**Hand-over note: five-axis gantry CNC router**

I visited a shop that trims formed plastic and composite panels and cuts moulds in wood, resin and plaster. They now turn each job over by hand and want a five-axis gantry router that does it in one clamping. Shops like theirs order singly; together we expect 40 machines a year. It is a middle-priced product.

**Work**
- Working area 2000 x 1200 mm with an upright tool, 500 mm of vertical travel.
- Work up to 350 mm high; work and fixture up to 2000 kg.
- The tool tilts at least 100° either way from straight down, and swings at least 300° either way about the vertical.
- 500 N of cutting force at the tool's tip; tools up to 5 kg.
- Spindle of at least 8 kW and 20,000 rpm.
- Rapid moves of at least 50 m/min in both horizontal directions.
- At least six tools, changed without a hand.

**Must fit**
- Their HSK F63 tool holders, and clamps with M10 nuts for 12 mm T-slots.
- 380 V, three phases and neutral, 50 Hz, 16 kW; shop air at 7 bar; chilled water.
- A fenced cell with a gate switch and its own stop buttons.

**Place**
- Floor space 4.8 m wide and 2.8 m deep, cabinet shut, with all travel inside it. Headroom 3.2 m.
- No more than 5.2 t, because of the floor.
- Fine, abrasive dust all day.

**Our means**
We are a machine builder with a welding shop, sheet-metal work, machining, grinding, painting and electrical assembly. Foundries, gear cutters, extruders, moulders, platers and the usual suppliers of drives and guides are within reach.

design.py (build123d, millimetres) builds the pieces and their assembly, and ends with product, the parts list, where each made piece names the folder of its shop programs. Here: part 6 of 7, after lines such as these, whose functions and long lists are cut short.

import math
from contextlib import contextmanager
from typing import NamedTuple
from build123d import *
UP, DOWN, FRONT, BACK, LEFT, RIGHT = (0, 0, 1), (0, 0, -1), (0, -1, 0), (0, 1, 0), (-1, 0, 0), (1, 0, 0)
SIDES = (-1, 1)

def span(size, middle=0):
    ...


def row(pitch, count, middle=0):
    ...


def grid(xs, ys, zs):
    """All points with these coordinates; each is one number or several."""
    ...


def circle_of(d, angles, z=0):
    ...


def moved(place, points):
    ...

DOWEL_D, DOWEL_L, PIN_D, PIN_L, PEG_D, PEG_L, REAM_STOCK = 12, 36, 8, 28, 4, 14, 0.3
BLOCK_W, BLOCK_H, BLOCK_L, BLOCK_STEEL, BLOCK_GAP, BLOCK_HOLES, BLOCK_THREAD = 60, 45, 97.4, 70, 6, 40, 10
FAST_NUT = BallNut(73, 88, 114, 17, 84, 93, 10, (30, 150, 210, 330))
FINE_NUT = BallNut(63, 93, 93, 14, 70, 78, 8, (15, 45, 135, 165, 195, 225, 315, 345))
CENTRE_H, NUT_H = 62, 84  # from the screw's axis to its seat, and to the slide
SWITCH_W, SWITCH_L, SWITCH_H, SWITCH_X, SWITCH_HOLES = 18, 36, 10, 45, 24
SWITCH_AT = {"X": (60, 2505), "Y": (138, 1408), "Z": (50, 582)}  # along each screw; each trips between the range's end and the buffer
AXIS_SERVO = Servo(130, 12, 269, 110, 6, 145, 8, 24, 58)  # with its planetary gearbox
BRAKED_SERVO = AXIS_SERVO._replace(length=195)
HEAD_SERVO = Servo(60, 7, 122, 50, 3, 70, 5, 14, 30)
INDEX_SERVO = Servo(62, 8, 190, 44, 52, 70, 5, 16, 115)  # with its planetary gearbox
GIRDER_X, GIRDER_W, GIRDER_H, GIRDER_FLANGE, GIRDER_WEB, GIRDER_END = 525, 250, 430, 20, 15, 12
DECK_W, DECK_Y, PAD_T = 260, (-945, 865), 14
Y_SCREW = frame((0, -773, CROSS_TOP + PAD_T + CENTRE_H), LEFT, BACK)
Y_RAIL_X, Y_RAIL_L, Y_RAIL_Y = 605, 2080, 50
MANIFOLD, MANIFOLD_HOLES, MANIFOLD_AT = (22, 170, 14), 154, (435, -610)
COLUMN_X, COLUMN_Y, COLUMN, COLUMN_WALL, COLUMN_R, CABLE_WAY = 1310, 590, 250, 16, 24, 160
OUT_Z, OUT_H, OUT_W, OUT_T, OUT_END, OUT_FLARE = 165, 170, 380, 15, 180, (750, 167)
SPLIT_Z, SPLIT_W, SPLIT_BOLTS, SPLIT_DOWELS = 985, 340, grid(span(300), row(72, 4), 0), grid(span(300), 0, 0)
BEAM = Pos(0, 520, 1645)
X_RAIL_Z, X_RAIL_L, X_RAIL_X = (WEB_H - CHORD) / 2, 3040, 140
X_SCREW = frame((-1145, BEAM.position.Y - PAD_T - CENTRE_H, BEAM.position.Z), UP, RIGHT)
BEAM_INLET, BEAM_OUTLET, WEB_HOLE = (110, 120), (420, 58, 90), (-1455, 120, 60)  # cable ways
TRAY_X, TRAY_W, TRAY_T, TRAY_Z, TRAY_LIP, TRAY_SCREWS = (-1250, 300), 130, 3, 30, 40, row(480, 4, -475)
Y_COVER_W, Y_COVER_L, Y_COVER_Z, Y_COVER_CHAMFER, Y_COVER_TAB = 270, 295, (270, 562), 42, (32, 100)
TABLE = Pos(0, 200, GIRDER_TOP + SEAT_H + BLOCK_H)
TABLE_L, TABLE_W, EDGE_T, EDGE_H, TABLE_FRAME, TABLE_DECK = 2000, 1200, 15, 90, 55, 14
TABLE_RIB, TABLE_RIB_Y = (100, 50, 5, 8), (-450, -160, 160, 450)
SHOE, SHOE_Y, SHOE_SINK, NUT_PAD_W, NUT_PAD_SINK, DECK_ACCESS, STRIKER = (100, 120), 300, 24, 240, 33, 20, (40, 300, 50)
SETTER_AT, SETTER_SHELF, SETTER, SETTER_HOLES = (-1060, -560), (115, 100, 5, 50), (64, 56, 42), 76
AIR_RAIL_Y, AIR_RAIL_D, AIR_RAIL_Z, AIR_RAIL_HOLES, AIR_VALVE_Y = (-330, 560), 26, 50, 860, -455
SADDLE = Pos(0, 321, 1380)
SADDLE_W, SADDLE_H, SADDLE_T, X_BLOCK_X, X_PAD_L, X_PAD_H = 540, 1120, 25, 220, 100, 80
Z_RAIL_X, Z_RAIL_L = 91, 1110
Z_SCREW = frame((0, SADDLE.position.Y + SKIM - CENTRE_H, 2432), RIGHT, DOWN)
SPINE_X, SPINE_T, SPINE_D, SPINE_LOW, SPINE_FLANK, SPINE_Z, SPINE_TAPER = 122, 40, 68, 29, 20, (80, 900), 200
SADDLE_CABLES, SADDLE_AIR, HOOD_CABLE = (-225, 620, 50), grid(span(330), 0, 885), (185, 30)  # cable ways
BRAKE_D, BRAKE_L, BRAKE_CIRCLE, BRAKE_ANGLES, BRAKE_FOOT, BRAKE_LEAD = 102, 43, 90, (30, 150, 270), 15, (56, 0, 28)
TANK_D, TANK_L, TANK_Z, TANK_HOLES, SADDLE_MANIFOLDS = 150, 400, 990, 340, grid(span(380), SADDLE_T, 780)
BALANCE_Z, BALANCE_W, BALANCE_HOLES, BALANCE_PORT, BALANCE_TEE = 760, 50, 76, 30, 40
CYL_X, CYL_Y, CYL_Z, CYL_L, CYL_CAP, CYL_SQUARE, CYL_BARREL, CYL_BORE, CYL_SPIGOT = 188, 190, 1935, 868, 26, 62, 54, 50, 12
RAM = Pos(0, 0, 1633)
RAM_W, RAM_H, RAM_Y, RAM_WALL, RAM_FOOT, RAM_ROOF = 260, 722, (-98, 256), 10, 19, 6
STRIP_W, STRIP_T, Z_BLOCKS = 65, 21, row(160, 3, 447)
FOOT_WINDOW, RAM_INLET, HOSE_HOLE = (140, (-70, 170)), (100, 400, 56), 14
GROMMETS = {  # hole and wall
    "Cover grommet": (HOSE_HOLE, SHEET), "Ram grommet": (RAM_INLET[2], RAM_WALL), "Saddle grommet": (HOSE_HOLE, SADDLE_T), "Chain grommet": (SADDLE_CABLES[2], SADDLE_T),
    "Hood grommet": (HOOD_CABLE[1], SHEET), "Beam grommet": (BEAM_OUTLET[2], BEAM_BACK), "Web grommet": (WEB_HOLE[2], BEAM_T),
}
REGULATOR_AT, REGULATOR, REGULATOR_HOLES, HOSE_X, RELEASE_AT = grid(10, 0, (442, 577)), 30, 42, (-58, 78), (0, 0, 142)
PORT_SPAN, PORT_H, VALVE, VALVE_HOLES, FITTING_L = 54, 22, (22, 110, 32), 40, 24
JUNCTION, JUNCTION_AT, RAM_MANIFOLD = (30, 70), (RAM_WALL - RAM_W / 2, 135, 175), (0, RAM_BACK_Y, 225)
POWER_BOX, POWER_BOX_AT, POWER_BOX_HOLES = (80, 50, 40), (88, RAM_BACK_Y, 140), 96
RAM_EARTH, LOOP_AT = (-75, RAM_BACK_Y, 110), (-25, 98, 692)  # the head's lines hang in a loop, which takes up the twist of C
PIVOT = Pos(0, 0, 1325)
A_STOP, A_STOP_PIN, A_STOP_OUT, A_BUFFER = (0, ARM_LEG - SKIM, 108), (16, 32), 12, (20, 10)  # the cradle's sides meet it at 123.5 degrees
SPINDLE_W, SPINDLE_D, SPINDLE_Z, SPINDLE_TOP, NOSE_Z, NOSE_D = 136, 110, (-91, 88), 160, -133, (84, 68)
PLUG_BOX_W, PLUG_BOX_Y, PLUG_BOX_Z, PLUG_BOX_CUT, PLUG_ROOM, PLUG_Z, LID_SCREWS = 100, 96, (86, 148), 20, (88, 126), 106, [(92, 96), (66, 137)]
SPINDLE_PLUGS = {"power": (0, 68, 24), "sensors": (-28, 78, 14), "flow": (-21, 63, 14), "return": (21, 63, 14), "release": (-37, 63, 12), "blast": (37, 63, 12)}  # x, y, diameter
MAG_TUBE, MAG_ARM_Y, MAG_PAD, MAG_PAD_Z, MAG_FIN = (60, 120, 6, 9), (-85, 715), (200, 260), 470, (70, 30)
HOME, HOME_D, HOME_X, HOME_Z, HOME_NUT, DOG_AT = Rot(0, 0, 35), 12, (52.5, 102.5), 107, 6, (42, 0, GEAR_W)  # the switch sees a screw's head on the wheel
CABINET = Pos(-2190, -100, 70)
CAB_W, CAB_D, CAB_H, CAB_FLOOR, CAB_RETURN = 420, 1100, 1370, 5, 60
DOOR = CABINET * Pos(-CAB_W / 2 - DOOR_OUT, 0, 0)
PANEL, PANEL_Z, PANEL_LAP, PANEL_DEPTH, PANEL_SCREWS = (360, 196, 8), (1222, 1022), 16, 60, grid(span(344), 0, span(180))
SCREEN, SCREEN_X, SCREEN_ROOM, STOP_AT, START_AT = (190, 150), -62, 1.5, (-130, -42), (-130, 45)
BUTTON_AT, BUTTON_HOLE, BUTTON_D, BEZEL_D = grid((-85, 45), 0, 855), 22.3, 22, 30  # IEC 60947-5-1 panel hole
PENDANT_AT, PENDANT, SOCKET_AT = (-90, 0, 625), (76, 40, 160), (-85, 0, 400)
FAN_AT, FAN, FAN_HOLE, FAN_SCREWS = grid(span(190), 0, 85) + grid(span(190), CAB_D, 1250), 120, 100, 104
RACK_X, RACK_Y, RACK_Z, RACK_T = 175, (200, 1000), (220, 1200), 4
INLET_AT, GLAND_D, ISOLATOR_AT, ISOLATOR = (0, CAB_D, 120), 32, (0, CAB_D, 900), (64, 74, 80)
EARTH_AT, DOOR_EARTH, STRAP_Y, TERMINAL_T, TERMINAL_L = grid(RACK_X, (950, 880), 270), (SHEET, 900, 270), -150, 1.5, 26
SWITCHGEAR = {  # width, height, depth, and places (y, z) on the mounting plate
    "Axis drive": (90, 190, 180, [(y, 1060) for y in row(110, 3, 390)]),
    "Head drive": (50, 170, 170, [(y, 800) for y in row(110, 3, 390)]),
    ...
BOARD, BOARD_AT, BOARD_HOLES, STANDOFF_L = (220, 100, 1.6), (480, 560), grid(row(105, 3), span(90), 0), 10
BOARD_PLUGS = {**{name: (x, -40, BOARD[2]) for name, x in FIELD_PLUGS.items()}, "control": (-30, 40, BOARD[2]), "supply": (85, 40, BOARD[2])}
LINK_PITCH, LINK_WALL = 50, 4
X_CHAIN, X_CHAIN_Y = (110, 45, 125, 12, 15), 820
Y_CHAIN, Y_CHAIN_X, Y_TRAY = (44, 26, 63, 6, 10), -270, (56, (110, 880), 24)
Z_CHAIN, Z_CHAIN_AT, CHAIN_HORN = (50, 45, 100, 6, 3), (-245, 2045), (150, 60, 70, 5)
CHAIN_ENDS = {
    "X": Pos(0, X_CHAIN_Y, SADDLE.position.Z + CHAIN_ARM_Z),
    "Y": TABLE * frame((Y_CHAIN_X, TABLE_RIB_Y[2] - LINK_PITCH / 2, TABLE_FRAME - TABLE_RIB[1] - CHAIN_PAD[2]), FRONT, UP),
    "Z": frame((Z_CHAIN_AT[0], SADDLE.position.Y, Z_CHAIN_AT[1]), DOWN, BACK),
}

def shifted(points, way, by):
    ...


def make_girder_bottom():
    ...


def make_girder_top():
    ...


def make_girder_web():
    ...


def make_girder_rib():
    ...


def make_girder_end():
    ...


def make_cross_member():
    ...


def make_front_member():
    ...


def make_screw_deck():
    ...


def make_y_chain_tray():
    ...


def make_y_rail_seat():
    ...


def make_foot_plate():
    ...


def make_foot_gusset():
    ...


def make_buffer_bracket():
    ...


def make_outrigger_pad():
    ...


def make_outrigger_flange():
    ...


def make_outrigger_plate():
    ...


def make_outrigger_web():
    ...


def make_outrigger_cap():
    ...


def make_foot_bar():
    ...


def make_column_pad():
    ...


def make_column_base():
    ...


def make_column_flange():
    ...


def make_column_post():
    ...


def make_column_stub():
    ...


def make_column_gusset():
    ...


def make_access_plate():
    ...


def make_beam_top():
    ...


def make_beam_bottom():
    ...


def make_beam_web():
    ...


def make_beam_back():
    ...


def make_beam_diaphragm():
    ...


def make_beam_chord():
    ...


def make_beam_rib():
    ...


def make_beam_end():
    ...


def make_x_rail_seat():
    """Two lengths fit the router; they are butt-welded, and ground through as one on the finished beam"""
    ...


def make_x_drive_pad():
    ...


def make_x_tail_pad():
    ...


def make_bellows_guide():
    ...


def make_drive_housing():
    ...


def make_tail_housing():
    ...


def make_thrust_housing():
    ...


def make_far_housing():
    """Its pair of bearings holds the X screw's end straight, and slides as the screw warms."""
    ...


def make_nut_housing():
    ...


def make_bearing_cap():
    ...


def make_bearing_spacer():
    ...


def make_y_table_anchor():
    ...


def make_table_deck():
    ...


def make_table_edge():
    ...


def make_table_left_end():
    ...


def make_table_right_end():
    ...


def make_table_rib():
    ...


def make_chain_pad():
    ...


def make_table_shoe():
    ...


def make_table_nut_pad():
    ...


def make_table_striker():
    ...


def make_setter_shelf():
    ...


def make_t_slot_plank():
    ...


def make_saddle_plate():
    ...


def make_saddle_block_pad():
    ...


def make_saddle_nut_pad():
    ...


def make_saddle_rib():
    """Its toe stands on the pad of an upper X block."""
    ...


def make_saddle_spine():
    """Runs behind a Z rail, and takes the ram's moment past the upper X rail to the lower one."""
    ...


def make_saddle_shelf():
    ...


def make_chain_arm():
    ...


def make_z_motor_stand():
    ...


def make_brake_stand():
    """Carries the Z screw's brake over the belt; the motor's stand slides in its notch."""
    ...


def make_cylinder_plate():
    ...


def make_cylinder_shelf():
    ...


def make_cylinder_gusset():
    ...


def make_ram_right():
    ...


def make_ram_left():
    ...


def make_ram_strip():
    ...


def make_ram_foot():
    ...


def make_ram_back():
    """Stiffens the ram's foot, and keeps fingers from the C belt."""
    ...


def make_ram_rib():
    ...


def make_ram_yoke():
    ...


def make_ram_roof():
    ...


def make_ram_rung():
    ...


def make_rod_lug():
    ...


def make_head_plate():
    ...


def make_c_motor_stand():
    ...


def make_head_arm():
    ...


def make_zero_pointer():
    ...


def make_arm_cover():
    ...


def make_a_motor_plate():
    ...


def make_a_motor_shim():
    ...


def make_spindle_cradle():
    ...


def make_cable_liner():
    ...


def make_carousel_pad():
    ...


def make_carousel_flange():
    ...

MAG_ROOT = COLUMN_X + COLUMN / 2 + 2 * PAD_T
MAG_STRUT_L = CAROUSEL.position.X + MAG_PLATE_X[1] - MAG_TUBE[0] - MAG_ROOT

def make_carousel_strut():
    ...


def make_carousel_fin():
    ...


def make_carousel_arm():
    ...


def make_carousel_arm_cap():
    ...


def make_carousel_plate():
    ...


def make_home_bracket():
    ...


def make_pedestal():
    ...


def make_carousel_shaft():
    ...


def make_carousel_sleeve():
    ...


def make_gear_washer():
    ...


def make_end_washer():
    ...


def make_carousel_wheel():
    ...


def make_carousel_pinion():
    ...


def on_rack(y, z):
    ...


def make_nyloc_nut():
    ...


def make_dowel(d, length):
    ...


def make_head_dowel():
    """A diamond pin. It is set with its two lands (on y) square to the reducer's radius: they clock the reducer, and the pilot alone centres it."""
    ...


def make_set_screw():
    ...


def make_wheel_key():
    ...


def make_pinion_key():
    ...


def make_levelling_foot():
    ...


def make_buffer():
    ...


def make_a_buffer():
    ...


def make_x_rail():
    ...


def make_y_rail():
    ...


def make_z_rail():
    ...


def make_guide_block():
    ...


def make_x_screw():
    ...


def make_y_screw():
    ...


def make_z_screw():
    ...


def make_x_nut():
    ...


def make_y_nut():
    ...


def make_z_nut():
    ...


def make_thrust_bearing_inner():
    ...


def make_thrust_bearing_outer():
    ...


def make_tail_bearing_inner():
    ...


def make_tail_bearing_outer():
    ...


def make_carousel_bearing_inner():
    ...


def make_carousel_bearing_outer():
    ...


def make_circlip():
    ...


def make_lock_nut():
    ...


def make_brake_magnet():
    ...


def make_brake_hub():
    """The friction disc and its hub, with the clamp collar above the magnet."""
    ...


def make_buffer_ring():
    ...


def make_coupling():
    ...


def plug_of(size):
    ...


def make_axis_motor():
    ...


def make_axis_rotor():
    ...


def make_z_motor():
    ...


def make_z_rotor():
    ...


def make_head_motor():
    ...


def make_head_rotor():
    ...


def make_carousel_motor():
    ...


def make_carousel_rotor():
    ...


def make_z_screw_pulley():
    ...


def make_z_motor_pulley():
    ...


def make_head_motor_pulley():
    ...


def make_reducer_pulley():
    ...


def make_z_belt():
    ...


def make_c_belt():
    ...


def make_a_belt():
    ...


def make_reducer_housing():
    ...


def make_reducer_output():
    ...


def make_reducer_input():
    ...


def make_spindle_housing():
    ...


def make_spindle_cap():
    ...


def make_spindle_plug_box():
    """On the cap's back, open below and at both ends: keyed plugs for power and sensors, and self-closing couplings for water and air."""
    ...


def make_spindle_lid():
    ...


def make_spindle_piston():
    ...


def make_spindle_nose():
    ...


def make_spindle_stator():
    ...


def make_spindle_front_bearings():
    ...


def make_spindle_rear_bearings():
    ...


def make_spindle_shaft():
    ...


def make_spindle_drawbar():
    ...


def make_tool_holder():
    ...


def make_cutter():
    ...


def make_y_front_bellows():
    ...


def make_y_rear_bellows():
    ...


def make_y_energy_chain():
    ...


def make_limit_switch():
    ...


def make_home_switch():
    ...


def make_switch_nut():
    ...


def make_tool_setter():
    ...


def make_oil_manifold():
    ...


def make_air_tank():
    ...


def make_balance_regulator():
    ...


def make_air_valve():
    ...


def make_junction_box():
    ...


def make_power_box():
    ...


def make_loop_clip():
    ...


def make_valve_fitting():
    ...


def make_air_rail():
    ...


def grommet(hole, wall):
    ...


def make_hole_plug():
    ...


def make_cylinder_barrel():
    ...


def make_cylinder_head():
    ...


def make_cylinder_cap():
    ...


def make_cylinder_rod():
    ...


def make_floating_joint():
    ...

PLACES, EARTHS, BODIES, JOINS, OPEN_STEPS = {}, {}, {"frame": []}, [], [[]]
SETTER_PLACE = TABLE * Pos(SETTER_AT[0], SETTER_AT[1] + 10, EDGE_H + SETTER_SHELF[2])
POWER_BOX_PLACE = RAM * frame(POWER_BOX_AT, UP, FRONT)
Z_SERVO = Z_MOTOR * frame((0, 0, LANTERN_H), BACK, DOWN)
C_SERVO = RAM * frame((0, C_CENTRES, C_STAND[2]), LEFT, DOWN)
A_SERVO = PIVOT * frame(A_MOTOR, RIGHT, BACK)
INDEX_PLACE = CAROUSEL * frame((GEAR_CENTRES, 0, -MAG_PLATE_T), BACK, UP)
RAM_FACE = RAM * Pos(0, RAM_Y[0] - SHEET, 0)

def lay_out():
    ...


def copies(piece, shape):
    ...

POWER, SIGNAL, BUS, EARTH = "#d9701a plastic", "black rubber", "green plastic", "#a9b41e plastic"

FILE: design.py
NEUTRAL, AIR, WATER, OIL = "#6fa8dc plastic", "red plastic", "blue plastic", "white plastic"
TRUNK = {  # each line's place in the bundle, across and up
    "X limits": (-26, 14), "X": (-13, 14), "Z": (0, 14), "C": (13, 14), "A": (26, 14),
    "oil pump": (-26, 0), "pressure": (-13, 0), "Z limits": (0, 0), "spindle": (13, 0), "ram": (26, 0),
    "Y": (-26, -14), "Y limits": (-14, -14), "setter": (-6, -14), "table air": (2, -14), "home": (10, -14), "carousel": (20, -14),
    "oil": (-26, 14), "air": (-13, 14), "flow": (-26, 0), "return": (-13, 0),
    "earth": (-37, 0), "water": (37, 0), "table earth": (30, -14),
}
TO_RAM = {"spindle": (10, -7), "ram": (-3, -7), "C": (-13, -7), "A": (-14, 4), "flow": (-4, 4), "return": (5, 5), "release": (14, 4), "blast": (11, 11), "earth": (0, 12), "oil": (-8, 11)}
CORES = dict(zip(("U", "V", "W", "PE"), circle_of(10, (135, 225, 315, 45))))  # of the spindle, in its plug
TO_HEAD = {"A": (0, 0), **dict(zip(("release", *CORES, "blast", "return", "sensors", "flow"), circle_of(22, (*row(34, 6, 90), *row(52, 3, 270)))))}
TO_TABLE = {name: (across_chain, 0) for name, across_chain in zip(("oil", "air", "table air", "table earth", "setter"), row(7, 5))}


def cable(d, finish, *route):
    """The route lists corners, each run of them after the body that carries it; bends have a radius of three diameters."""
    corners = []
    for item in route:
        if isinstance(item, str):
            body = item
        else:
            corners.append((body, Vector(item)))
    ways = [(b - a).normalized() for (_, a), (_, b) in zip(corners, corners[1:])]
    through = []
    for (body, p), m, n in zip(corners, ways[:1] + ways, ways + ways[-1:]):
        reach = 3 * d * (n - m).length / (n + m).length
        for at, way in ((p - m * reach, m), (p + n * reach, n)) if reach > 0.5 else ((p, n),):
            through.append([body, [round(v, 1) for v in at], [round(v, 4) for v in way]])
    return {"d": d, "finish": finish, "through": through}


def alongside(slot, *middle):
    """A line's corners in a bundle that starts level, and follows the middle without a twist."""
    points = [Vector(p) for p in middle]
    ways = [(b - a).normalized() for a, b in zip(points, points[1:])]
    side, corners = Vector(UP).cross(ways[0]) * slot[0] + Vector(UP) * slot[1], []
    for p, m, n in zip(points, ways[:1] + ways, ways + ways[-1:]):
        side -= m * (side.dot(m + n) / m.dot(m + n))
        corners.append(p + side)
        side -= n * side.dot(n)
    return corners


def port(place, at, way, lead):
    """Where a line ends, and the corner that it comes from."""
    return [Vector(p) for p in moved(place, [*shifted([at], way, lead), at])]


def socket(place, size, lead):
    return port(place, plug_of(size), RIGHT, lead)


def terminal(name, end, slot, unit=0, lead=40):
    """A terminal at the bottom (-1) or top (1) of a unit in the cabinet."""
    wide, high, deep, places = SWITCHGEAR[name]
    return port(CABINET * on_rack(*places[unit]), (row(12, int(wide / 14))[slot], end * high / 2, deep - 35), (0, end, 0), lead)


def board_plug(name, lead=40):
    return port(CABINET * on_rack(*BOARD_AT) * Pos(0, 0, STANDOFF_L), BOARD_PLUGS[name], UP, lead)


def jumper(d, finish, first, second, lane=None):
    """A wire in the cabinet; lane: how far in front of the mounting plate it crosses over."""
    detour = [(CABINET.position.X + RACK_X - lane, p.Y, p.Z) for p, _ in (first, second)] if lane else []
    return cable(d, finish, "frame", *first[::-1], *detour, *second)


def isolator(at, way, lead):
    return port(PLACES["Main switch"][0], at, way, lead)


def power_wires():
    (wide, high, deep), floor = ISOLATOR, 9 - CABINET.position.Z
    inlet = moved(CABINET, [(0, CAB_D + 300, floor), (0, CAB_D + 120, floor), (0, CAB_D + 120, INLET_AT[2])])
    wires = [
        cable(18, SIGNAL, "frame", *inlet, *isolator((0, -high / 2, 10 - deep), FRONT, ISOLATOR_AT[2] - high / 2 - INLET_AT[2])),
        jumper(6, NEUTRAL, isolator((20, -high / 2, -deep / 2), FRONT, 380), terminal("Line filter", -1, 0, lead=25), 135),
        jumper(6, NEUTRAL, terminal("Line filter", 1, 4, lead=25), terminal("Neutral block", 1, 0), 160),
        jumper(4, NEUTRAL, terminal("Neutral block", 1, 1), terminal("Head drive", 1, 0, 2, 25), 192),
        jumper(4, NEUTRAL, terminal("Neutral block", 1, 2), terminal("Power supply", -1, 1)),
        jumper(12, SIGNAL, isolator((-wide / 2, 0, -deep / 2), LEFT, 108), terminal("Main breaker", 1, 2)),
        jumper(12, SIGNAL, terminal("Main breaker", -1, 2, lead=75), terminal("Line filter", -1, 2)),
        jumper(12, SIGNAL, terminal("Line filter", 1, 3), terminal("Contactor", 1, 0, lead=90)),
        jumper(12, SIGNAL, terminal("Contactor", -1, 0), terminal("Branch breakers", 1, 2)),
        jumper(7, SIGNAL, terminal("Line filter", 1, 1), terminal("Branch breakers", 1, 9), 130),
        jumper(12, SIGNAL, terminal("Branch breakers", -1, 1), terminal("Spindle inverter", -1, 9), 245),
        jumper(9, SIGNAL, terminal("Branch breakers", -1, 4), terminal("Axis drive", 1, 0, 2), 230),
        jumper(7, SIGNAL, terminal("Branch breakers", -1, 7), terminal("Head drive", 1, 0, 2, 25), 200),
        jumper(7, SIGNAL, terminal("Branch breakers", -1, 9), terminal("Power supply", -1, 1, lead=100), 145),
        jumper(5, SIGNAL, terminal("Power supply", 1, 0), board_plug("supply"), 130),
        jumper(5, SIGNAL, terminal("Power supply", -1, 0, lead=60), terminal("Safety relay", 1, 2, lead=50)),
        jumper(5, SIGNAL, terminal("Power supply", 1, 2), terminal("Axis drive", 1, 1), 210),  # 24 V for the drives' control and the brakes
        jumper(5, SIGNAL, terminal("Power supply", 1, 3), terminal("Head drive", 1, 1, lead=32), 190),
        jumper(9, SIGNAL, terminal("Axis drive", -1, 0, 2, 60), terminal("Braking resistor", -1, 1)),  # the three drives share their DC link
        jumper(9, SIGNAL, terminal("Spindle inverter", -1, 0), terminal("Braking resistor", -1, 1, 1, 125)),
    ]
    for unit in (0, 1):
        wires.append(jumper(9, SIGNAL, terminal("Axis drive", 1, 0, unit), terminal("Axis drive", 1, 4, unit + 1)))
        wires.append(jumper(7, SIGNAL, terminal("Head drive", 1, 0, unit, 25), terminal("Head drive", 1, 2, unit + 1, 25)))
        wires += [jumper(5, SIGNAL, terminal(name, 1, 1, unit, 32), terminal(name, 1, 1, unit + 1, 32)) for name in ("Axis drive", "Head drive")]
    for at, fan in zip(FAN_AT, PLACES["Filter fan"]):
        wires.append(jumper(4, SIGNAL, terminal("Power supply", 1 if at[1] else -1, 3 if at[0] > 0 else 2, lead=25), port(fan, (0, 0, -34), DOWN, 40), 310 - at[0] / 8))
    return wires


def control_wires():
    def behind(x, z, depth=PANEL_DEPTH):
        return port(CABINET, (x, depth, z), BACK, 50)

    loop = [(SOCKET_AT[0], -55, SOCKET_AT[2]), (SOCKET_AT[0] + 15, -55, 185), (SOCKET_AT[0] - 45, -20, 185), (PENDANT_AT[0] - 40, -20, 440), (PENDANT_AT[0], -20, 510)]
    wires = [
        jumper(7, SIGNAL, terminal("Power supply", 1, 1), behind(140, PANEL_Z[0]), 200),
        jumper(7, SIGNAL, board_plug("control"), behind(120, PANEL_Z[0] - 20), 215),
        jumper(7, SIGNAL, behind(-130, PANEL_Z[0]), behind(-130, PANEL_Z[1])),
        jumper(5, SIGNAL, behind(STOP_AT[0], PANEL_Z[1] + STOP_AT[1]), terminal("Safety relay", 1, 1, lead=25), 250),
        jumper(5, SIGNAL, terminal("Safety relay", 1, 0), terminal("Contactor", -1, 2, lead=45)),
        jumper(5, SIGNAL, terminal("Safety relay", -1, 0), terminal("Head drive", -1, 0, 2, 30), 185),  # safe torque off, looped on beside the bus
        jumper(5, SIGNAL, terminal("Safety relay", -1, 0, lead=55), terminal("Spindle inverter", -1, 13), 225),
        jumper(5, SIGNAL, terminal("Safety relay", 1, 1, lead=60), behind(90, PANEL_Z[0] - 40), 260),  # the instant contacts order the stop
        jumper(7, SIGNAL, port(PLACES["Guard socket"][0], (0, 0, -25), DOWN, 500), terminal("Safety relay", -1, 2)),
        jumper(5, SIGNAL, behind(BUTTON_AT[0][0], BUTTON_AT[0][2], 40), behind(BUTTON_AT[1][0] - 5, BUTTON_AT[1][2], 40)),
        jumper(5, SIGNAL, behind(BUTTON_AT[1][0] + 5, BUTTON_AT[1][2] - 6, 40), terminal("Safety relay", -1, 1), 185),
        jumper(5, BUS, behind(30, PANEL_Z[0] - 27), terminal("Axis drive", 1, 5)),
        jumper(5, BUS, terminal("Axis drive", 1, 2, 2, 70), terminal("Spindle inverter", 1, 12, lead=70)),
        jumper(5, BUS, terminal("Axis drive", -1, 5, lead=20), terminal("Head drive", 1, 2, lead=20)),
        cable(8, SIGNAL, "frame", *behind(SOCKET_AT[0] - 25, PANEL_Z[1] - 60)[::-1], *moved(CABINET, [(SOCKET_AT[0], PANEL_DEPTH + 50, SOCKET_AT[2]), *loop, (PENDANT_AT[0], -20, PENDANT_AT[2] - PENDANT[2] / 2)])),
    ]
    for unit in (0, 1):
        wires.append(jumper(5, BUS, terminal("Axis drive", 1, 2, unit, 60), terminal("Axis drive", 1, 3, unit + 1, 60)))
        wires.append(jumper(5, BUS, terminal("Head drive", -1, 0, unit, 20), terminal("Head drive", -1, 2, unit + 1, 20)))
    return wires


def from_cabinet(name, start, *onward):
    """From a terminal down to the cabinet's floor, and out through the duct into the left outrigger."""
    lane = CABINET.position.X - 120
    first, *rest = alongside(TRUNK[name], (lane, 0, OUT_Z), (lane, COLUMN_Y, OUT_Z), *onward)
    corner, end = start
    return ["frame", end, corner, (first.X, corner.Y, corner.Z), (first.X, corner.Y, first.Z), *rest]


def up_the_column(name, start, *onward):
    y = BEAM.position.Y + BEAM_INLET[0]
    return from_cabinet(name, start, (-COLUMN_X, COLUMN_Y, OUT_Z), (-COLUMN_X, COLUMN_Y, SPLIT_Z + 60), (-COLUMN_X, y, SPLIT_Z + 300), *moved(BEAM * Pos(0, BEAM_INLET[0], 0), onward))


def in_chain(axis, size):
    """The chain's middle, from its free end round the bend to its end link."""
    _, high, radius, first, second = size
    centre = Pos(-first * LINK_PITCH, 0, -high / 2 - radius)
    bend = moved(centre * Rot(90, 0, 0), circle_of(2 * radius + 5, range(255, 90, -30)))
    return moved(CHAIN_ENDS[axis], [*moved(centre, [(second * LINK_PITCH, 0, -radius)]), *bend, (0, 0, -high / 2)])


def to_saddle(name, *onward):
    """Along the tray, through the X chain, and forward under the hood."""
    way = in_chain("X", X_CHAIN)
    _, y, z = way[-1]
    first, *rest = alongside((TRUNK[name][0], TRUNK[name][1] - 7), *way, (140, y, z), (140, y, z + 110), (140, y - 170, z + 110))
    return [first, "saddle", *rest, *onward]


def to_outlet(name, start, *onward):
    x, z, _ = BEAM_OUTLET
    return up_the_column(name, start, (-COLUMN_X, 0, z), (x, 0, z), (x, X_CHAIN_Y - BEAM.position.Y - BEAM_INLET[0], z), *onward)


def through_beam(name, start):
    return to_outlet(name, start, (TRAY_X[1], X_CHAIN_Y - BEAM.position.Y - BEAM_INLET[0], BEAM_OUTLET[1])) + to_saddle(name)


def to_ram(name):
    """Through the saddle, the Z chain and the ram's left wall."""
    way, (hole_x, hole_z, _), inlet = in_chain("Z", Z_CHAIN)[::-1], SADDLE_CABLES, RAM.position.Z + RAM_INLET[1]
    (x, near, _), (_, far, _), z = way[0], way[-1], SADDLE.position.Z + hole_z
    corners = alongside(TO_RAM[name], (x, near + 150, z), (x, near, z), *way[:-1], (x, far, inlet), (-RAM_W / 2, far, inlet), (60 - RAM_W / 2, far, inlet))
    return [*(p + Vector(hole_x - x, 0, 0) for p in corners[:2]), *corners[2:-3], "ram", *corners[-3:]]


def through_head(name):
    """Up the ram, loosely through the clip under its roof and down the C axis, past the A motor and along the A axis into the cradle.
    The lines are loose torsion cores and hoses for 360 degrees a metre, held only by the ram's inlet and by their bend under the arm's roof: 1150 are free for C, and 400 for A."""
    x, y, z, (loop_x, loop_y, top) = 52, 222, 213, LOOP_AT
    in_arm = [(0, SPINDLE_D / 2, 0), (0, y, 0), (0, y, 75), (x, y, 135), (x, y, z), (x, x, z), (0, 0, z)]
    return alongside(TO_HEAD[name], *moved(PIVOT, in_arm), *moved(RAM, [(0, 0, top), LOOP_AT, (loop_x, loop_y, RAM_INLET[1])]))[::-1]


def to_spindle(name):
    """Through the head, and up the cradle's way to a plug."""
    way, (x, y, _) = through_head(name), Vector(SPINDLE_PLUGS["power"]) + Vector(CORES[name]) if name in CORES else SPINDLE_PLUGS[name]
    lane = min(y, SPINDLE_PLUGS["power"][1])
    return [*way[:3], "arm", *way[3:-1], "spindle", (way[-1].X, lane, way[-1].Z), *moved(PIVOT, [(x, lane, 65), (x, y, PLUG_Z - 10), (x, y, PLUG_Z)])]


def to_table(name):
    """Up between two cross members, and through the Y chain."""
    way = in_chain("Y", Y_CHAIN)
    (x, y, z), top = way[0], way[-1][2]
    corners = alongside(TO_TABLE[name], (x, COLUMN_Y - 150, OUT_Z - 14), (x, y - 90, OUT_Z - 14), (x, y - 90, z), *way, (x, TABLE.position.Y + 60, top))
    return [*corners[:4], "table", *corners[4:]]


def switch_end(axis, place, k, way, lead):
    at = Vector(SWITCH_X, SWITCH_H / 2 - CENTRE_H, SWITCH_AT[axis][k]) + Vector(way[0] * SWITCH_W / 2, 0, way[2] * SWITCH_L / 2)
    return port(place, at, way, lead)


def valve_port(copy, side, lead=20):
    return port(PLACES["Air valve"][copy], (side * (VALVE[2] / 2 + FITTING_L), -8, VALVE[0] / 2), (side, 0, 0), lead)


def valve_coil(copy):
    return port(PLACES["Air valve"][copy], (0, VALVE[1] * 0.7, VALVE[0] / 2), BACK, 22)

def motor_cables():
    large, small = ([terminal(name, -1, 1, unit) for unit in range(3)] for name in ("Axis drive", "Head drive"))
    y_plug, x_plug = (socket(place, AXIS_SERVO, 40) for place in PLACES["Axis motor"])
    z_plug, c_plug = socket(Z_SERVO, BRAKED_SERVO, 65), socket(C_SERVO, HEAD_SERVO, 35)
    branch, brake = port(Z_SERVO, shifted([plug_of(BRAKED_SERVO)], BACK, 10)[0], RIGHT, 20), port(PLACES["Brake magnet"][0], BRAKE_LEAD, RIGHT, 24)
    a_plug, index_plug = socket(A_SERVO, HEAD_SERVO, 31), socket(INDEX_PLACE, INDEX_SERVO, 50)
    beside_arm, bed_front, low = MAG_ROOT + MAG_STRUT_L - 8, DECK_Y[0] - 20, OUT_Z + TRUNK["Y"][1]
    a_way, box = through_head("A"), port(POWER_BOX_PLACE, (POWER_BOX[0] / 2, 0, POWER_BOX[2] - 12), RIGHT, RAM_INLET[1] - POWER_BOX_AT[2] - POWER_BOX[0] / 2 - 60)
    return [
        cable(12, POWER, *from_cabinet("Y", large[0], (-330, COLUMN_Y, OUT_Z), (-330, bed_front, OUT_Z)), *grid(y_plug[0].X, bed_front, (low, Y_COVER_Z[0] + 40)), *y_plug),
        cable(12, POWER, *up_the_column("X", large[1], (-COLUMN_X, 0, -100)), x_plug[0] + Vector(0, 170, 0), *x_plug),
        cable(12, POWER, *through_beam("Z", large[2]), z_plug[0] - Vector(0, 0, 500), *z_plug),
        cable(4, SIGNAL, "saddle", *branch[::-1], *grid(brake[0].X, (branch[0].Y, brake[0].Y), branch[0].Z), *brake),  # from the plug's brake cores on to the screw's brake
        cable(9, POWER, *through_beam("C", small[0]), *to_ram("C"), *c_plug),
        cable(9, POWER, *through_beam("A", small[1]), *to_ram("A"), *a_way[:3], "arm", a_way[3], a_way[3] + Vector(40, 40, 0), *a_plug),
        cable(9, SIGNAL, *from_cabinet("carousel", small[2], (COLUMN_X + OUT_END + 40, COLUMN_Y, OUT_Z)), *grid(beside_arm, (COLUMN_Y - 70, 160), index_plug[0].Z), *index_plug),
        cable(15, POWER, *through_beam("spindle", terminal("Spindle inverter", -1, 2, lead=50)), *to_ram("spindle"), *box),
        *[cable(6, EARTH if name == "PE" else POWER, "ram", *port(POWER_BOX_PLACE, (x, y, POWER_BOX[2]), UP, 50)[::-1], *to_spindle(name)) for name, (x, y, _) in CORES.items()],
    ]


def signal_cables():
    x_lead, y_lead, z_lead = switch_end("X", X_SCREW, 0, RIGHT, 66), switch_end("Y", Y_SCREW, 0, RIGHT, 17), switch_end("Z", Z_SCREW, 0, DOWN, 17)
    hole = moved(BEAM, grid(WEB_HOLE[0] + 15, (80, x_lead[0].Y - BEAM.position.Y), WEB_HOLE[1]))
    home, setter = port(PLACES["Home switch"][0], (0, 0, HOME_X[1]), UP, 55), port(SETTER_PLACE, (20, SETTER[1] / 2, 12), BACK, 45)
    pump, pressure = port(PLACES["Oil pump"][0], (50, 45, 40), RIGHT, 30), port(PLACES["Air unit"][0], (27, 22, 31), BACK, 30)
    under, coil, junction = TABLE.position.Z - 5, valve_coil(0), PLACES["Junction box"][0]
    branches = [port(junction, (x, -JUNCTION[1] / 2, VALVE[0] / 2), FRONT, 18)[::-1] for x in row(7, 4)]
    water = port(PLACES["Water couplings"][0], (50, 12, 26), BACK, 106)
    cables = [
        cable(5, SIGNAL, *up_the_column("X limits", board_plug("X limits"), (-COLUMN_X, 0, -100)), *hole, *x_lead),
        cable(5, SIGNAL, *from_cabinet("Y limits", board_plug("Y limits"), (-330, COLUMN_Y, OUT_Z), (-330, y_lead[0].Y, OUT_Z)), y_lead[0] - Vector(0, 0, 200), *y_lead),
        cable(5, SIGNAL, *through_beam("Z limits", board_plug("Z limits")), *(z_lead[0] + Vector(p) for p in ((185, 45, -330), (185, 45, 0), (0, 45, 0))), *z_lead),
        cable(5, SIGNAL, *from_cabinet("home", board_plug("home"), (COLUMN_X + OUT_END + 30, COLUMN_Y, OUT_Z)), *grid(home[0].X, (COLUMN_Y - 110, home[0].Y), MAG_PAD_Z - 27), *home),
        cable(5, SIGNAL, *from_cabinet("setter", board_plug("setter"), (Y_CHAIN_X, COLUMN_Y, OUT_Z)), *to_table("setter"),
              (Y_CHAIN_X - 60, 30, under), (setter[0].X, 30, under), (setter[0].X, setter[0].Y, under), *setter),
        cable(5, SIGNAL, *from_cabinet("table air", board_plug("table air"), (Y_CHAIN_X + 10, COLUMN_Y, OUT_Z)), *to_table("table air"),
              *across_table(0), (coil[0].X, coil[0].Y, under), *coil),
        cable(5, SIGNAL, *to_outlet("pressure", board_plug("pressure")), pressure[0] + Vector(-260, 0, 0), *pressure),
        cable(5, SIGNAL, *to_outlet("water", board_plug("water")), *water),
        cable(5, SIGNAL, *to_outlet("oil pump", board_plug("oil pump")), pump[0] + Vector(-420, 35, 0), pump[0] + Vector(-60, 35, 0), *pump),
        cable(9, SIGNAL, *through_beam("ram", board_plug("ram")), *to_ram("ram"), *port(junction, (-JUNCTION[0] / 2, 0, VALVE[0] / 2), LEFT, 30)),
        cable(4, SIGNAL, "ram", *branches[0], *valve_coil(2)),
        cable(4, SIGNAL, "ram", *branches[3], *valve_coil(1)),
        cable(6, SIGNAL, "ram", *branches[1], branches[1][1] + Vector(60, 0, 80), *to_spindle("sensors")),
        cable(4, SIGNAL, "ram", *branches[2], *moved(RAM, grid(-60, (59, -30), RELEASE_AT[2])), *port(RAM_FACE, shifted([RELEASE_AT], BACK, 40)[0], BACK, 30)),
    ]
    for axis, body, place in (("X", "frame", X_SCREW), ("Y", "frame", Y_SCREW), ("Z", "saddle", Z_SCREW)):
        cables.append(cable(4, SIGNAL, body, switch_end(axis, place, 0, UP, 0)[1], switch_end(axis, place, 1, DOWN, 0)[1]))
    return cables


def earth_wires():
    def ring_end(name, lead=30):
        return port(EARTHS[name], (TERMINAL_L, 0, 4), RIGHT, lead)

    def lug(name, unit):
        wide, high, _, places = SWITCHGEAR[name]
        return port(CABINET * on_rack(*places[unit]), (wide / 2 - 6, -high / 2, 15), FRONT, 22)

    def block_end(end, slot):
        return terminal("Earth block", end, slot)

    (_, high, deep), slack = ISOLATOR, moved(CABINET, grid(-140, 1010, (450, 180))) + moved(DOOR, grid(40, 960, (180, 380)))
    units = [(name, unit) for name in ("Line filter", "Spindle inverter", "Braking resistor", "Axis drive", "Head drive", "Power supply") for unit in range(len(SWITCHGEAR[name][3]))]
    saddle, onward, ram = ring_end("saddle", 20), ring_end("saddle to ram", 20), ring_end("ram", 20)
    return [
        jumper(6, EARTH, isolator((-20, -high / 2, -deep / 2), FRONT, 600), block_end(-1, 0), 115),
        jumper(6, EARTH, block_end(-1, 1), ring_end("plate"), 150),
        *[jumper(5, EARTH, block_end(1, k), lug(*unit), 205 + 5 * k) for k, unit in enumerate(units)],
        jumper(6, EARTH, ring_end("cabinet"), ring_end("bed")),
        cable(5, EARTH, "frame", *ring_end("plate to door", 154)[::-1], *slack[:2], "door", *slack[2:], *ring_end("door", 84)),
        cable(5, EARTH, *through_beam("earth", block_end(-1, 3)), saddle[0] + Vector(0, 90, 0), *saddle),
        cable(5, EARTH, "saddle", *onward[::-1], onward[0] + Vector(0, 100, 0), *to_ram("earth"), ram[0] + Vector(0, -35, 0), *ram),
        cable(5, EARTH, *from_cabinet("table earth", block_end(-1, 5), (Y_CHAIN_X, COLUMN_Y, OUT_Z)), *to_table("table earth"), *ring_end("table")),
    ]


def across_table(k):
    """Under the deck, past the nut pad and over the right striker."""
    y, z = TABLE_RIB_Y[2] - TABLE_RIB[0] / 2 - 6 - 8 * k, TABLE_FRAME - 5 - 8 * k
    return moved(TABLE, [(Y_CHAIN_X + 30, 0, z), (-NUT_PAD_W / 2 - 30, y, z), (TABLE_L / 2 - 60 + 20 * k, y, z), (TABLE_L / 2 - 70 + 35 * k, -y, -6)])


def out_of(piece, at, way, lead):
    return port(PLACES[piece][0], at, way, lead)[::-1]


def into_tray(name):
    return Vector(TRAY_X[1] + 20, X_CHAIN_Y - TRUNK[name][0], BEAM.position.Z + BEAM_OUTLET[1] + TRUNK[name][1])


def down_right_column(k):
    x, y, z = BEAM_OUTLET[0] + 20, BEAM.position.Y + BEAM_INLET[0], BEAM.position.Z + BEAM_OUTLET[1] - 20
    return alongside((10 * k, 0), (x, X_CHAIN_Y - 45, z), (x, y, z), (COLUMN_X, y, z), (COLUMN_X, COLUMN_Y, OUT_Z), (GIRDER_X - GIRDER_W / 2 - 30, COLUMN_Y, OUT_Z))


def hoses():
    def tank(x):
        return port(PLACES["Air tank"][0], (-x, -TANK_D / 2, TANK_D / 2 + 8), FRONT, 45)

    inlet, rail = valve_port(0, -1, 22), port(PLACES["Air rail"][0], (0, (AIR_RAIL_Y[0] - AIR_RAIL_Y[1]) / 2, AIR_RAIL_D / 2), FRONT, 30)
    balance = PLACES["Balance regulator"][0]
    lines = [
        cable(8, AIR, "frame", *out_of("Air unit", (53, 10, 50), RIGHT, 250), into_tray("air"), *to_saddle("air", *tank(20))),
        cable(8, AIR, "saddle", *tank(0)[::-1], *port(balance, (0, BALANCE_W / 2, BALANCE_PORT), BACK, 30)),
        cable(6, AIR, "frame", *out_of("Air unit", (53, -10, 50), RIGHT, 250), *down_right_column(0), (Y_CHAIN_X + 30, COLUMN_Y, OUT_Z), *to_table("air"), *across_table(1),
              inlet[0] - Vector(55, 0, 0), *inlet),
        cable(6, SIGNAL, "table", *valve_port(0, 1)[::-1], valve_port(0, 1)[0] + Vector(0, 50, 0), *rail),  # over a slot's mouth
    ]
    for name, x in (("flow", 20), ("return", -20)):
        lines.append(cable(8, WATER, "frame", *out_of("Water couplings", (x, 15, 22), BACK, 45 - x / 2), into_tray(name), *to_saddle(name), *to_ram(name), *to_spindle(name)))
    for s, head, hole in zip(SIDES, PLACES["Cylinder head"], moved(SADDLE, SADDLE_AIR)):
        rise = moved(head, [*grid(CYL_SQUARE / 2 + 11, 0, (CYL_CAP / 2 + 26, 100)), (28, 20, CYL_L - 110 if s > 0 else hole[2] - CYL_Z)])
        tee = port(balance, (-s * BALANCE_TEE / 2, -BALANCE_TEE, BALANCE_PORT), (-s, 0, 0), 50)
        lines.append(cable(8, AIR, "saddle", *rise, *grid(hole[0], CYL_Y + 70, (rise[-1][2], hole[2]) if s > 0 else hole[2]), Vector(hole) + Vector(0, 115, 0), tee[0] + Vector(0, 60, 0), *tee))
    for k, (name, (x, _, z)) in enumerate(zip(("release", "blast"), REGULATOR_AT)):
        left, right = (moved(RAM_FACE, [(x + s * PORT_SPAN / 2, -PORT_H, z), *grid(hole, (-PORT_H, 75 + 12 * k), z), (hole * 0.8, 75 + 12 * k, RAM_INLET[1] - 15 * (s + 1))]) for s, hole in zip(SIDES, HOSE_X))
        lines.append(cable(6, AIR, "saddle", *tank(-20 - 20 * k)[::-1], *to_ram(name), *left[::-1]))
        lines.append(cable(6, AIR, "ram", *right, *valve_port(k + 1, -1, 30)))
        outlet = valve_port(k + 1, 1, 30)
        lines.append(cable(6, AIR, "ram", *outlet[::-1], outlet[0] + Vector(45, 20, 0), *to_spindle(name)))
    return lines


def oil_lines():
    """Two mains from the pump through the manifolds, and a metered line to each guide block and ball nut; spare outlets are plugged."""
    def main(manifold, end):
        return port(manifold, (0, end * MANIFOLD[1] / 2, MANIFOLD[2] / 2), (0, end, 0), 22)

    def metered(manifold, k, lead):
        return port(manifold, (-MANIFOLD[0] / 2 - 10, row(20, 7)[k], MANIFOLD[2] / 2), LEFT, lead)[::-1]

    def flange(nut, lead):
        return port(PLACES[nut][0], (FAST_NUT.flange / 2, 0, -FAST_NUT.thick / 2), RIGHT, lead)

    bed, table, left, right, ram = PLACES["Oil manifold"]
    over_spine, under_tank = Vector(0, SPINE_D + 2, 0), Vector(0, SPINE_LOW + 2, 0)
    feed, onward, beside = main(bed, 1), main(bed, -1)[::-1], GIRDER_X - GIRDER_W / 2 - 4
    to_x, to_y, to_z, y_nut = metered(right, 2, 12), metered(table, 6, 14), metered(ram, 3, 22), flange("Y nut", 110)
    x_nut, z_nut = flange("X nut", 35), port(PLACES["Z nut"][0], (0, FINE_NUT.flats / 2, -FINE_NUT.thick / 2), BACK, 85)
    routes = [
        ["frame", *out_of("Oil pump", (50, 30, 95), RIGHT, 450), into_tray("oil"), *to_saddle("oil", *main(right, 1))],
        ["saddle", *main(right, -1)[::-1], main(right, -1)[0] + under_tank, main(left, 1)[0] + under_tank, *main(left, 1)],
        ["saddle", *main(left, -1)[::-1], *to_ram("oil"), *main(ram, -1)],
        ["frame", *out_of("Oil pump", (50, 20, 85), RIGHT, 450), *down_right_column(1), *grid(beside, feed[0].Y + 40, (OUT_Z, feed[0].Z)), *feed],
        ["frame", *onward, *grid(beside, onward[1].Y, (onward[1].Z, OUT_Z - 14)), (beside - 20, COLUMN_Y - 80, OUT_Z - 14), *to_table("oil"), main(table, 1)[0] + Vector(0, 50, 0), *main(table, 1)],
        ["saddle", *to_x, *grid(to_x[1].X, to_x[1].Y + PAD_T, (to_x[1].Z - 150, x_nut[0].Z)), Vector(to_x[1].X, to_x[1].Y, x_nut[0].Z) + over_spine, *x_nut],
        ["table", *to_y, (y_nut[0].X, to_y[1].Y, to_y[1].Z), *y_nut],
        ["ram", *to_z, (z_nut[0].X, z_nut[0].Y, to_z[1].Z), *z_nut],
    ]
    for s, manifold in zip(SIDES, (left, right)):
        for k, z in enumerate(span(2 * X_RAIL_Z, BEAM.position.Z)):
            unit, corner = metered(manifold, 3 + s * k, 22 - 5 * k)
            routes.append(["saddle", unit, corner, *grid(corner.X, unit.Y + PAD_T, (corner.Z - 150, z)), (s * (X_BLOCK_X - BLOCK_L / 2), unit.Y + PAD_T, z)])
        for k, y in enumerate(span(2 * SHOE_Y - BLOCK_L, TABLE.position.Y)):
            (unit, corner), z = metered(table, 2 + max(s, 0) + s * (k + 1), 29 - 8 * k), TABLE.position.Z - 10
            routes.append(["table", unit, corner, *grid(s * Y_RAIL_X, corner.Y, (corner.Z, z)), (s * Y_RAIL_X, y, z)])
        for k, z in enumerate(Z_BLOCKS):  # a block's top inlet lies in its end cap, not in its middle
            unit, corner = metered(ram, 3 + s * (3 - k), 22)
            routes.append(["ram", unit, corner, *moved(RAM, grid(s * Z_RAIL_X, (RAM_Y[1] - 30, RAM_Y[1] + STRIP_T), z))])
    return [cable(4, OIL, *route) for route in routes]


def list_cables():
    return power_wires() + earth_wires() + control_wires() + motor_cables() + signal_cables() + hoses() + oil_lines()


if __name__ == "__main__":
    lay_out()
    assembly = Compound(children=[
        *copies("Girder bottom", make_girder_bottom()),  # Girder bottom
        *copies("Girder rib", make_girder_rib()),  # Girder rib
        *copies("Girder web", make_girder_web()),  # Girder web
        *copies("Girder top", make_girder_top()),  # Girder top
        *copies("Girder end", make_girder_end()),  # Girder end
        *copies("Y rail seat", make_y_rail_seat()),  # Y rail seat
        *copies("Outrigger pad", make_outrigger_pad()),  # Outrigger pad
        *copies("Foot plate", make_foot_plate()),  # Foot plate
        *copies("Foot gusset", make_foot_gusset()),  # Foot gusset
        *copies("Front member", make_front_member()),  # Front member
        *copies("Cross member", make_cross_member()),  # Cross member
        *copies("Screw deck", make_screw_deck()),  # Screw deck
        *copies("Y chain tray", make_y_chain_tray()),  # Y chain tray
        *copies("Levelling foot", make_levelling_foot()),  # Levelling foot
        *copies("Outrigger plate", make_outrigger_plate()),  # Outrigger plate
        *copies("Outrigger web", make_outrigger_web()),  # Outrigger web
        *copies("Outrigger cap", make_outrigger_cap()),  # Outrigger cap
        *copies("Outrigger flange", make_outrigger_flange()),  # Outrigger flange
        *copies("Column pad", make_column_pad()),  # Column pad
        *copies("Foot bar", make_foot_bar()),  # Foot bar
        *copies("Column base", make_column_base()),  # Column base
        *copies("Column post", make_column_post()),  # Column post
        *copies("Column gusset", make_column_gusset()),  # Column gusset
        *copies("Column flange", make_column_flange()),  # Column flange
        *copies("Column dowel", make_dowel(DOWEL_D, DOWEL_L)),  # Column dowel
        *copies("Access plate", make_access_plate()),  # Access plate
        *copies("Carousel pad", make_carousel_pad()),  # Carousel pad
        *copies("Y rail", make_y_rail()),  # Y rail
        *copies("Guide block", make_guide_block()),  # Guide block
        *copies("Buffer bracket", make_buffer_bracket()),  # Buffer bracket
        *copies("Buffer", make_buffer()),  # Buffer
        *copies("Oil manifold", make_oil_manifold()),  # Oil manifold
        *copies("Y screw", make_y_screw()),  # Y screw
        *copies("Y nut", make_y_nut()),  # Y nut
        *copies("Nut housing", make_nut_housing()),  # Nut housing
        *copies("Drive housing", make_drive_housing()),  # Drive housing
        *copies("Thrust bearing inner", make_thrust_bearing_inner()),  # Thrust bearing inner
        *copies("Thrust bearing outer", make_thrust_bearing_outer()),  # Thrust bearing outer
        *copies("Bearing cap", make_bearing_cap()),  # Bearing cap
        *copies("Bearing spacer", make_bearing_spacer()),  # Bearing spacer
        *copies("Lock nut", make_lock_nut()),  # Lock nut
        *copies("Tail housing", make_tail_housing()),  # Tail housing
        *copies("Tail bearing inner", make_tail_bearing_inner()),  # Tail bearing inner
        *copies("Tail bearing outer", make_tail_bearing_outer()),  # Tail bearing outer
        *copies("Circlip", make_circlip()),  # Circlip
        *copies("Housing dowel", make_dowel(PIN_D, PIN_L)),  # Housing dowel
        *copies("Coupling", make_coupling()),  # Coupling
        *copies("Axis motor", make_axis_motor()),  # Axis motor
        *copies("Axis rotor", make_axis_rotor()),  # Axis rotor
        *copies("Limit switch", make_limit_switch()),  # Limit switch
        *copies("Y front bellows", make_y_front_bellows()),  # Y front bellows
        *copies("Y rear bellows", make_y_rear_bellows()),  # Y rear bellows
        *copies("Table deck", make_table_deck()),  # Table deck
        *copies("Table nut pad", make_table_nut_pad()),  # Table nut pad
        *copies("Table shoe", make_table_shoe()),  # Table shoe
        *copies("Table rib", make_table_rib()),  # Table rib
        *copies("Table striker", make_table_striker()),  # Table striker
        *copies("Chain pad", make_chain_pad()),  # Chain pad
        *copies("Table left end", make_table_left_end()),  # Table left end
        *copies("Table right end", make_table_right_end()),  # Table right end
        *copies("Table edge", make_table_edge()),  # Table edge
        *copies("Y table anchor", make_y_table_anchor()),  # Y table anchor
        *copies("Y energy chain", make_y_energy_chain()),  # Y energy chain
        *copies("T-slot plank", make_t_slot_plank()),  # T-slot plank
        *copies("Setter shelf", make_setter_shelf()),  # Setter shelf
        *copies("Tool setter", make_tool_setter()),  # Tool setter
        *copies("Air rail", make_air_rail()),  # Air rail
        *copies("Air valve", make_air_valve()),  # Air valve
        *copies("Valve fitting", make_valve_fitting()),  # Valve fitting
        *copies("Beam bottom", make_beam_bottom()),  # Beam bottom
        *copies("Beam web", make_beam_web()),  # Beam web
        *copies("Beam diaphragm", make_beam_diaphragm()),  # Beam diaphragm
        *copies("Beam back", make_beam_back()),  # Beam back
        *copies("Beam top", make_beam_top()),  # Beam top
        *copies("Beam chord", make_beam_chord()),  # Beam chord
        *copies("X drive pad", make_x_drive_pad()),  # X drive pad
        *copies("X tail pad", make_x_tail_pad()),  # X tail pad
        *copies("Beam rib", make_beam_rib()),  # Beam rib
        *copies("X rail seat", make_x_rail_seat()),  # X rail seat
        *copies("Beam end", make_beam_end()),  # Beam end
        *copies("Column stub", make_column_stub()),  # Column stub
        *copies("X rail", make_x_rail()),  # X rail
        *copies("Web grommet", grommet(*GROMMETS["Web grommet"])),  # Web grommet
        *copies("X screw", make_x_screw()),  # X screw
        *copies("X nut", make_x_nut()),  # X nut
        *copies("Buffer ring", make_buffer_ring()),  # Buffer ring
        *copies("Thrust housing", make_thrust_housing()),  # Thrust housing
        *copies("Far housing", make_far_housing()),  # Far housing
        *copies("Bellows guide", make_bellows_guide()),  # Bellows guide
        *copies("Saddle plate", make_saddle_plate()),  # Saddle plate
        *copies("Saddle block pad", make_saddle_block_pad()),  # Saddle block pad
        *copies("Saddle nut pad", make_saddle_nut_pad()),  # Saddle nut pad
        *copies("Chain arm", make_chain_arm()),  # Chain arm
        *copies("Saddle rib", make_saddle_rib()),  # Saddle rib
        *copies("Saddle spine", make_saddle_spine()),  # Saddle spine
        *copies("Saddle shelf", make_saddle_shelf()),  # Saddle shelf
        *copies("Z rail", make_z_rail()),  # Z rail
        *copies("Saddle grommet", grommet(*GROMMETS["Saddle grommet"])),  # Saddle grommet
        *copies("Chain grommet", grommet(*GROMMETS["Chain grommet"])),  # Chain grommet
        *copies("Air tank", make_air_tank()),  # Air tank
        *copies("Balance regulator", make_balance_regulator()),  # Balance regulator
        *copies("Ram foot", make_ram_foot()),  # Ram foot
        *copies("Ram left", make_ram_left()),  # Ram left
        *copies("Ram right", make_ram_right()),  # Ram right
        *copies("Ram rib", make_ram_rib()),  # Ram rib
        *copies("Ram yoke", make_ram_yoke()),  # Ram yoke
        *copies("Ram roof", make_ram_roof()),  # Ram roof
        *copies("Ram back", make_ram_back()),  # Ram back
        *copies("Ram rung", make_ram_rung()),  # Ram rung
        *copies("Ram strip", make_ram_strip()),  # Ram strip
        *copies("Junction box", make_junction_box()),  # Junction box
        *copies("Power box", make_power_box()),  # Power box
        *copies("Loop clip", make_loop_clip()),  # Loop clip
        *copies("Z screw", make_z_screw()),  # Z screw
        *copies("Z nut", make_z_nut()),  # Z nut
        *copies("Z screw pulley", make_z_screw_pulley()),  # Z screw pulley
        *copies("Z motor stand", make_z_motor_stand()),  # Z motor stand
        *copies("Z motor", make_z_motor()),  # Z motor
        *copies("Z rotor", make_z_rotor()),  # Z rotor
        *copies("Z motor pulley", make_z_motor_pulley()),  # Z motor pulley
        *copies("Z belt", make_z_belt()),  # Z belt
        *copies("Brake stand", make_brake_stand()),  # Brake stand
        *copies("Brake magnet", make_brake_magnet()),  # Brake magnet
        *copies("Brake hub", make_brake_hub()),  # Brake hub
        *copies("Rod lug", make_rod_lug()),  # Rod lug
        *copies("Floating joint", make_floating_joint()),  # Floating joint
        *copies("Cylinder plate", make_cylinder_plate()),  # Cylinder plate
        *copies("Cylinder shelf", make_cylinder_shelf()),  # Cylinder shelf
        *copies("Cylinder gusset", make_cylinder_gusset()),  # Cylinder gusset
        *copies("Cylinder barrel", make_cylinder_barrel()),  # Cylinder barrel
        *copies("Cylinder head", make_cylinder_head()),  # Cylinder head
        *copies("Cylinder cap", make_cylinder_cap()),  # Cylinder cap
        *copies("Cylinder rod", make_cylinder_rod()),  # Cylinder rod
        *copies("Head plate", make_head_plate()),  # Head plate
        *copies("Reducer housing", make_reducer_housing()),  # Reducer housing
        *copies("Reducer output", make_reducer_output()),  # Reducer output
        *copies("Reducer input", make_reducer_input()),  # Reducer input
        *copies("Reducer pulley", make_reducer_pulley()),  # Reducer pulley
        *copies("C motor stand", make_c_motor_stand()),  # C motor stand
        *copies("Head motor", make_head_motor()),  # Head motor
        *copies("Head rotor", make_head_rotor()),  # Head rotor
        *copies("Head motor pulley", make_head_motor_pulley()),  # Head motor pulley
        *copies("C belt", make_c_belt()),  # C belt
        *copies("Head arm", make_head_arm()),  # Head arm
        *copies("Head dowel", make_head_dowel()),  # Head dowel
        *copies("A stop pin", make_dowel(*A_STOP_PIN)),  # A stop pin
        *copies("A buffer", make_a_buffer()),  # A buffer
        *copies("A motor plate", make_a_motor_plate()),  # A motor plate
        *copies("A motor shim", make_a_motor_shim()),  # A motor shim
        *copies("A belt", make_a_belt()),  # A belt
        *copies("Cable liner", make_cable_liner()),  # Cable liner
        *copies("Zero pointer", make_zero_pointer()),  # Zero pointer
        *copies("Hole plug", make_hole_plug()),  # Hole plug
        *copies("Spindle cradle", make_spindle_cradle()),  # Spindle cradle
        *copies("Spindle housing", make_spindle_housing()),  # Spindle housing
        *copies("Spindle cap", make_spindle_cap()),  # Spindle cap
        *copies("Spindle plug box", make_spindle_plug_box()),  # Spindle plug box
        *copies("Spindle lid", make_spindle_lid()),  # Spindle lid
        *copies("Spindle piston", make_spindle_piston()),  # Spindle piston
        *copies("Spindle nose", make_spindle_nose()),  # Spindle nose
        *copies("Spindle stator", make_spindle_stator()),  # Spindle stator
        *copies("Spindle front bearings", make_spindle_front_bearings()),  # Spindle front bearings
        *copies("Spindle rear bearings", make_spindle_rear_bearings()),  # Spindle rear bearings
        *copies("Spindle shaft", make_spindle_shaft()),  # Spindle shaft
        *copies("Spindle drawbar", make_spindle_drawbar()),  # Spindle drawbar
        *copies("Arm cover", make_arm_cover()),  # Arm cover
        *copies("Tool holder", make_tool_holder()),  # Tool holder
        *copies("Cutter", make_cutter()),  # Cutter
        *copies("Carousel flange", make_carousel_flange()),  # Carousel flange
        *copies("Carousel strut", make_carousel_strut()),  # Carousel strut
        *copies("Carousel arm", make_carousel_arm()),  # Carousel arm
        *copies("Carousel fin", make_carousel_fin()),  # Carousel fin
        *copies("Carousel arm cap", make_carousel_arm_cap()),  # Carousel arm cap
        *copies("Carousel plate", make_carousel_plate()),  # Carousel plate
        *copies("Carousel shaft", make_carousel_shaft()),  # Carousel shaft
        *copies("Wheel key", make_wheel_key()),  # Wheel key
        *copies("Carousel wheel", make_carousel_wheel()),  # Carousel wheel
        *copies("Gear washer", make_gear_washer()),  # Gear washer
        *copies("Pedestal", make_pedestal()),  # Pedestal
        *copies("Carousel sleeve", make_carousel_sleeve()),  # Carousel sleeve
        *copies("Carousel bearing inner", make_carousel_bearing_inner()),  # Carousel bearing inner
        *copies("Carousel bearing outer", make_carousel_bearing_outer()),  # Carousel bearing outer
        *copies("End washer", make_end_washer()),  # End washer
        *copies("Nyloc nut", make_nyloc_nut()),  # Nyloc nut
        *copies("Carousel motor", make_carousel_motor()),  # Carousel motor
        *copies("Carousel rotor", make_carousel_rotor()),  # Carousel rotor
        *copies("Pinion key", make_pinion_key()),  # Pinion key
        *copies("Carousel pinion", make_carousel_pinion()),  # Carousel pinion
        *copies("Set screw", make_set_screw()),  # Set screw
        *copies("Home bracket", make_home_bracket()),  # Home bracket
        *copies("Home switch", make_home_switch()),  # Home switch
        *copies("Switch nut", make_switch_nut()),  # Switch nut
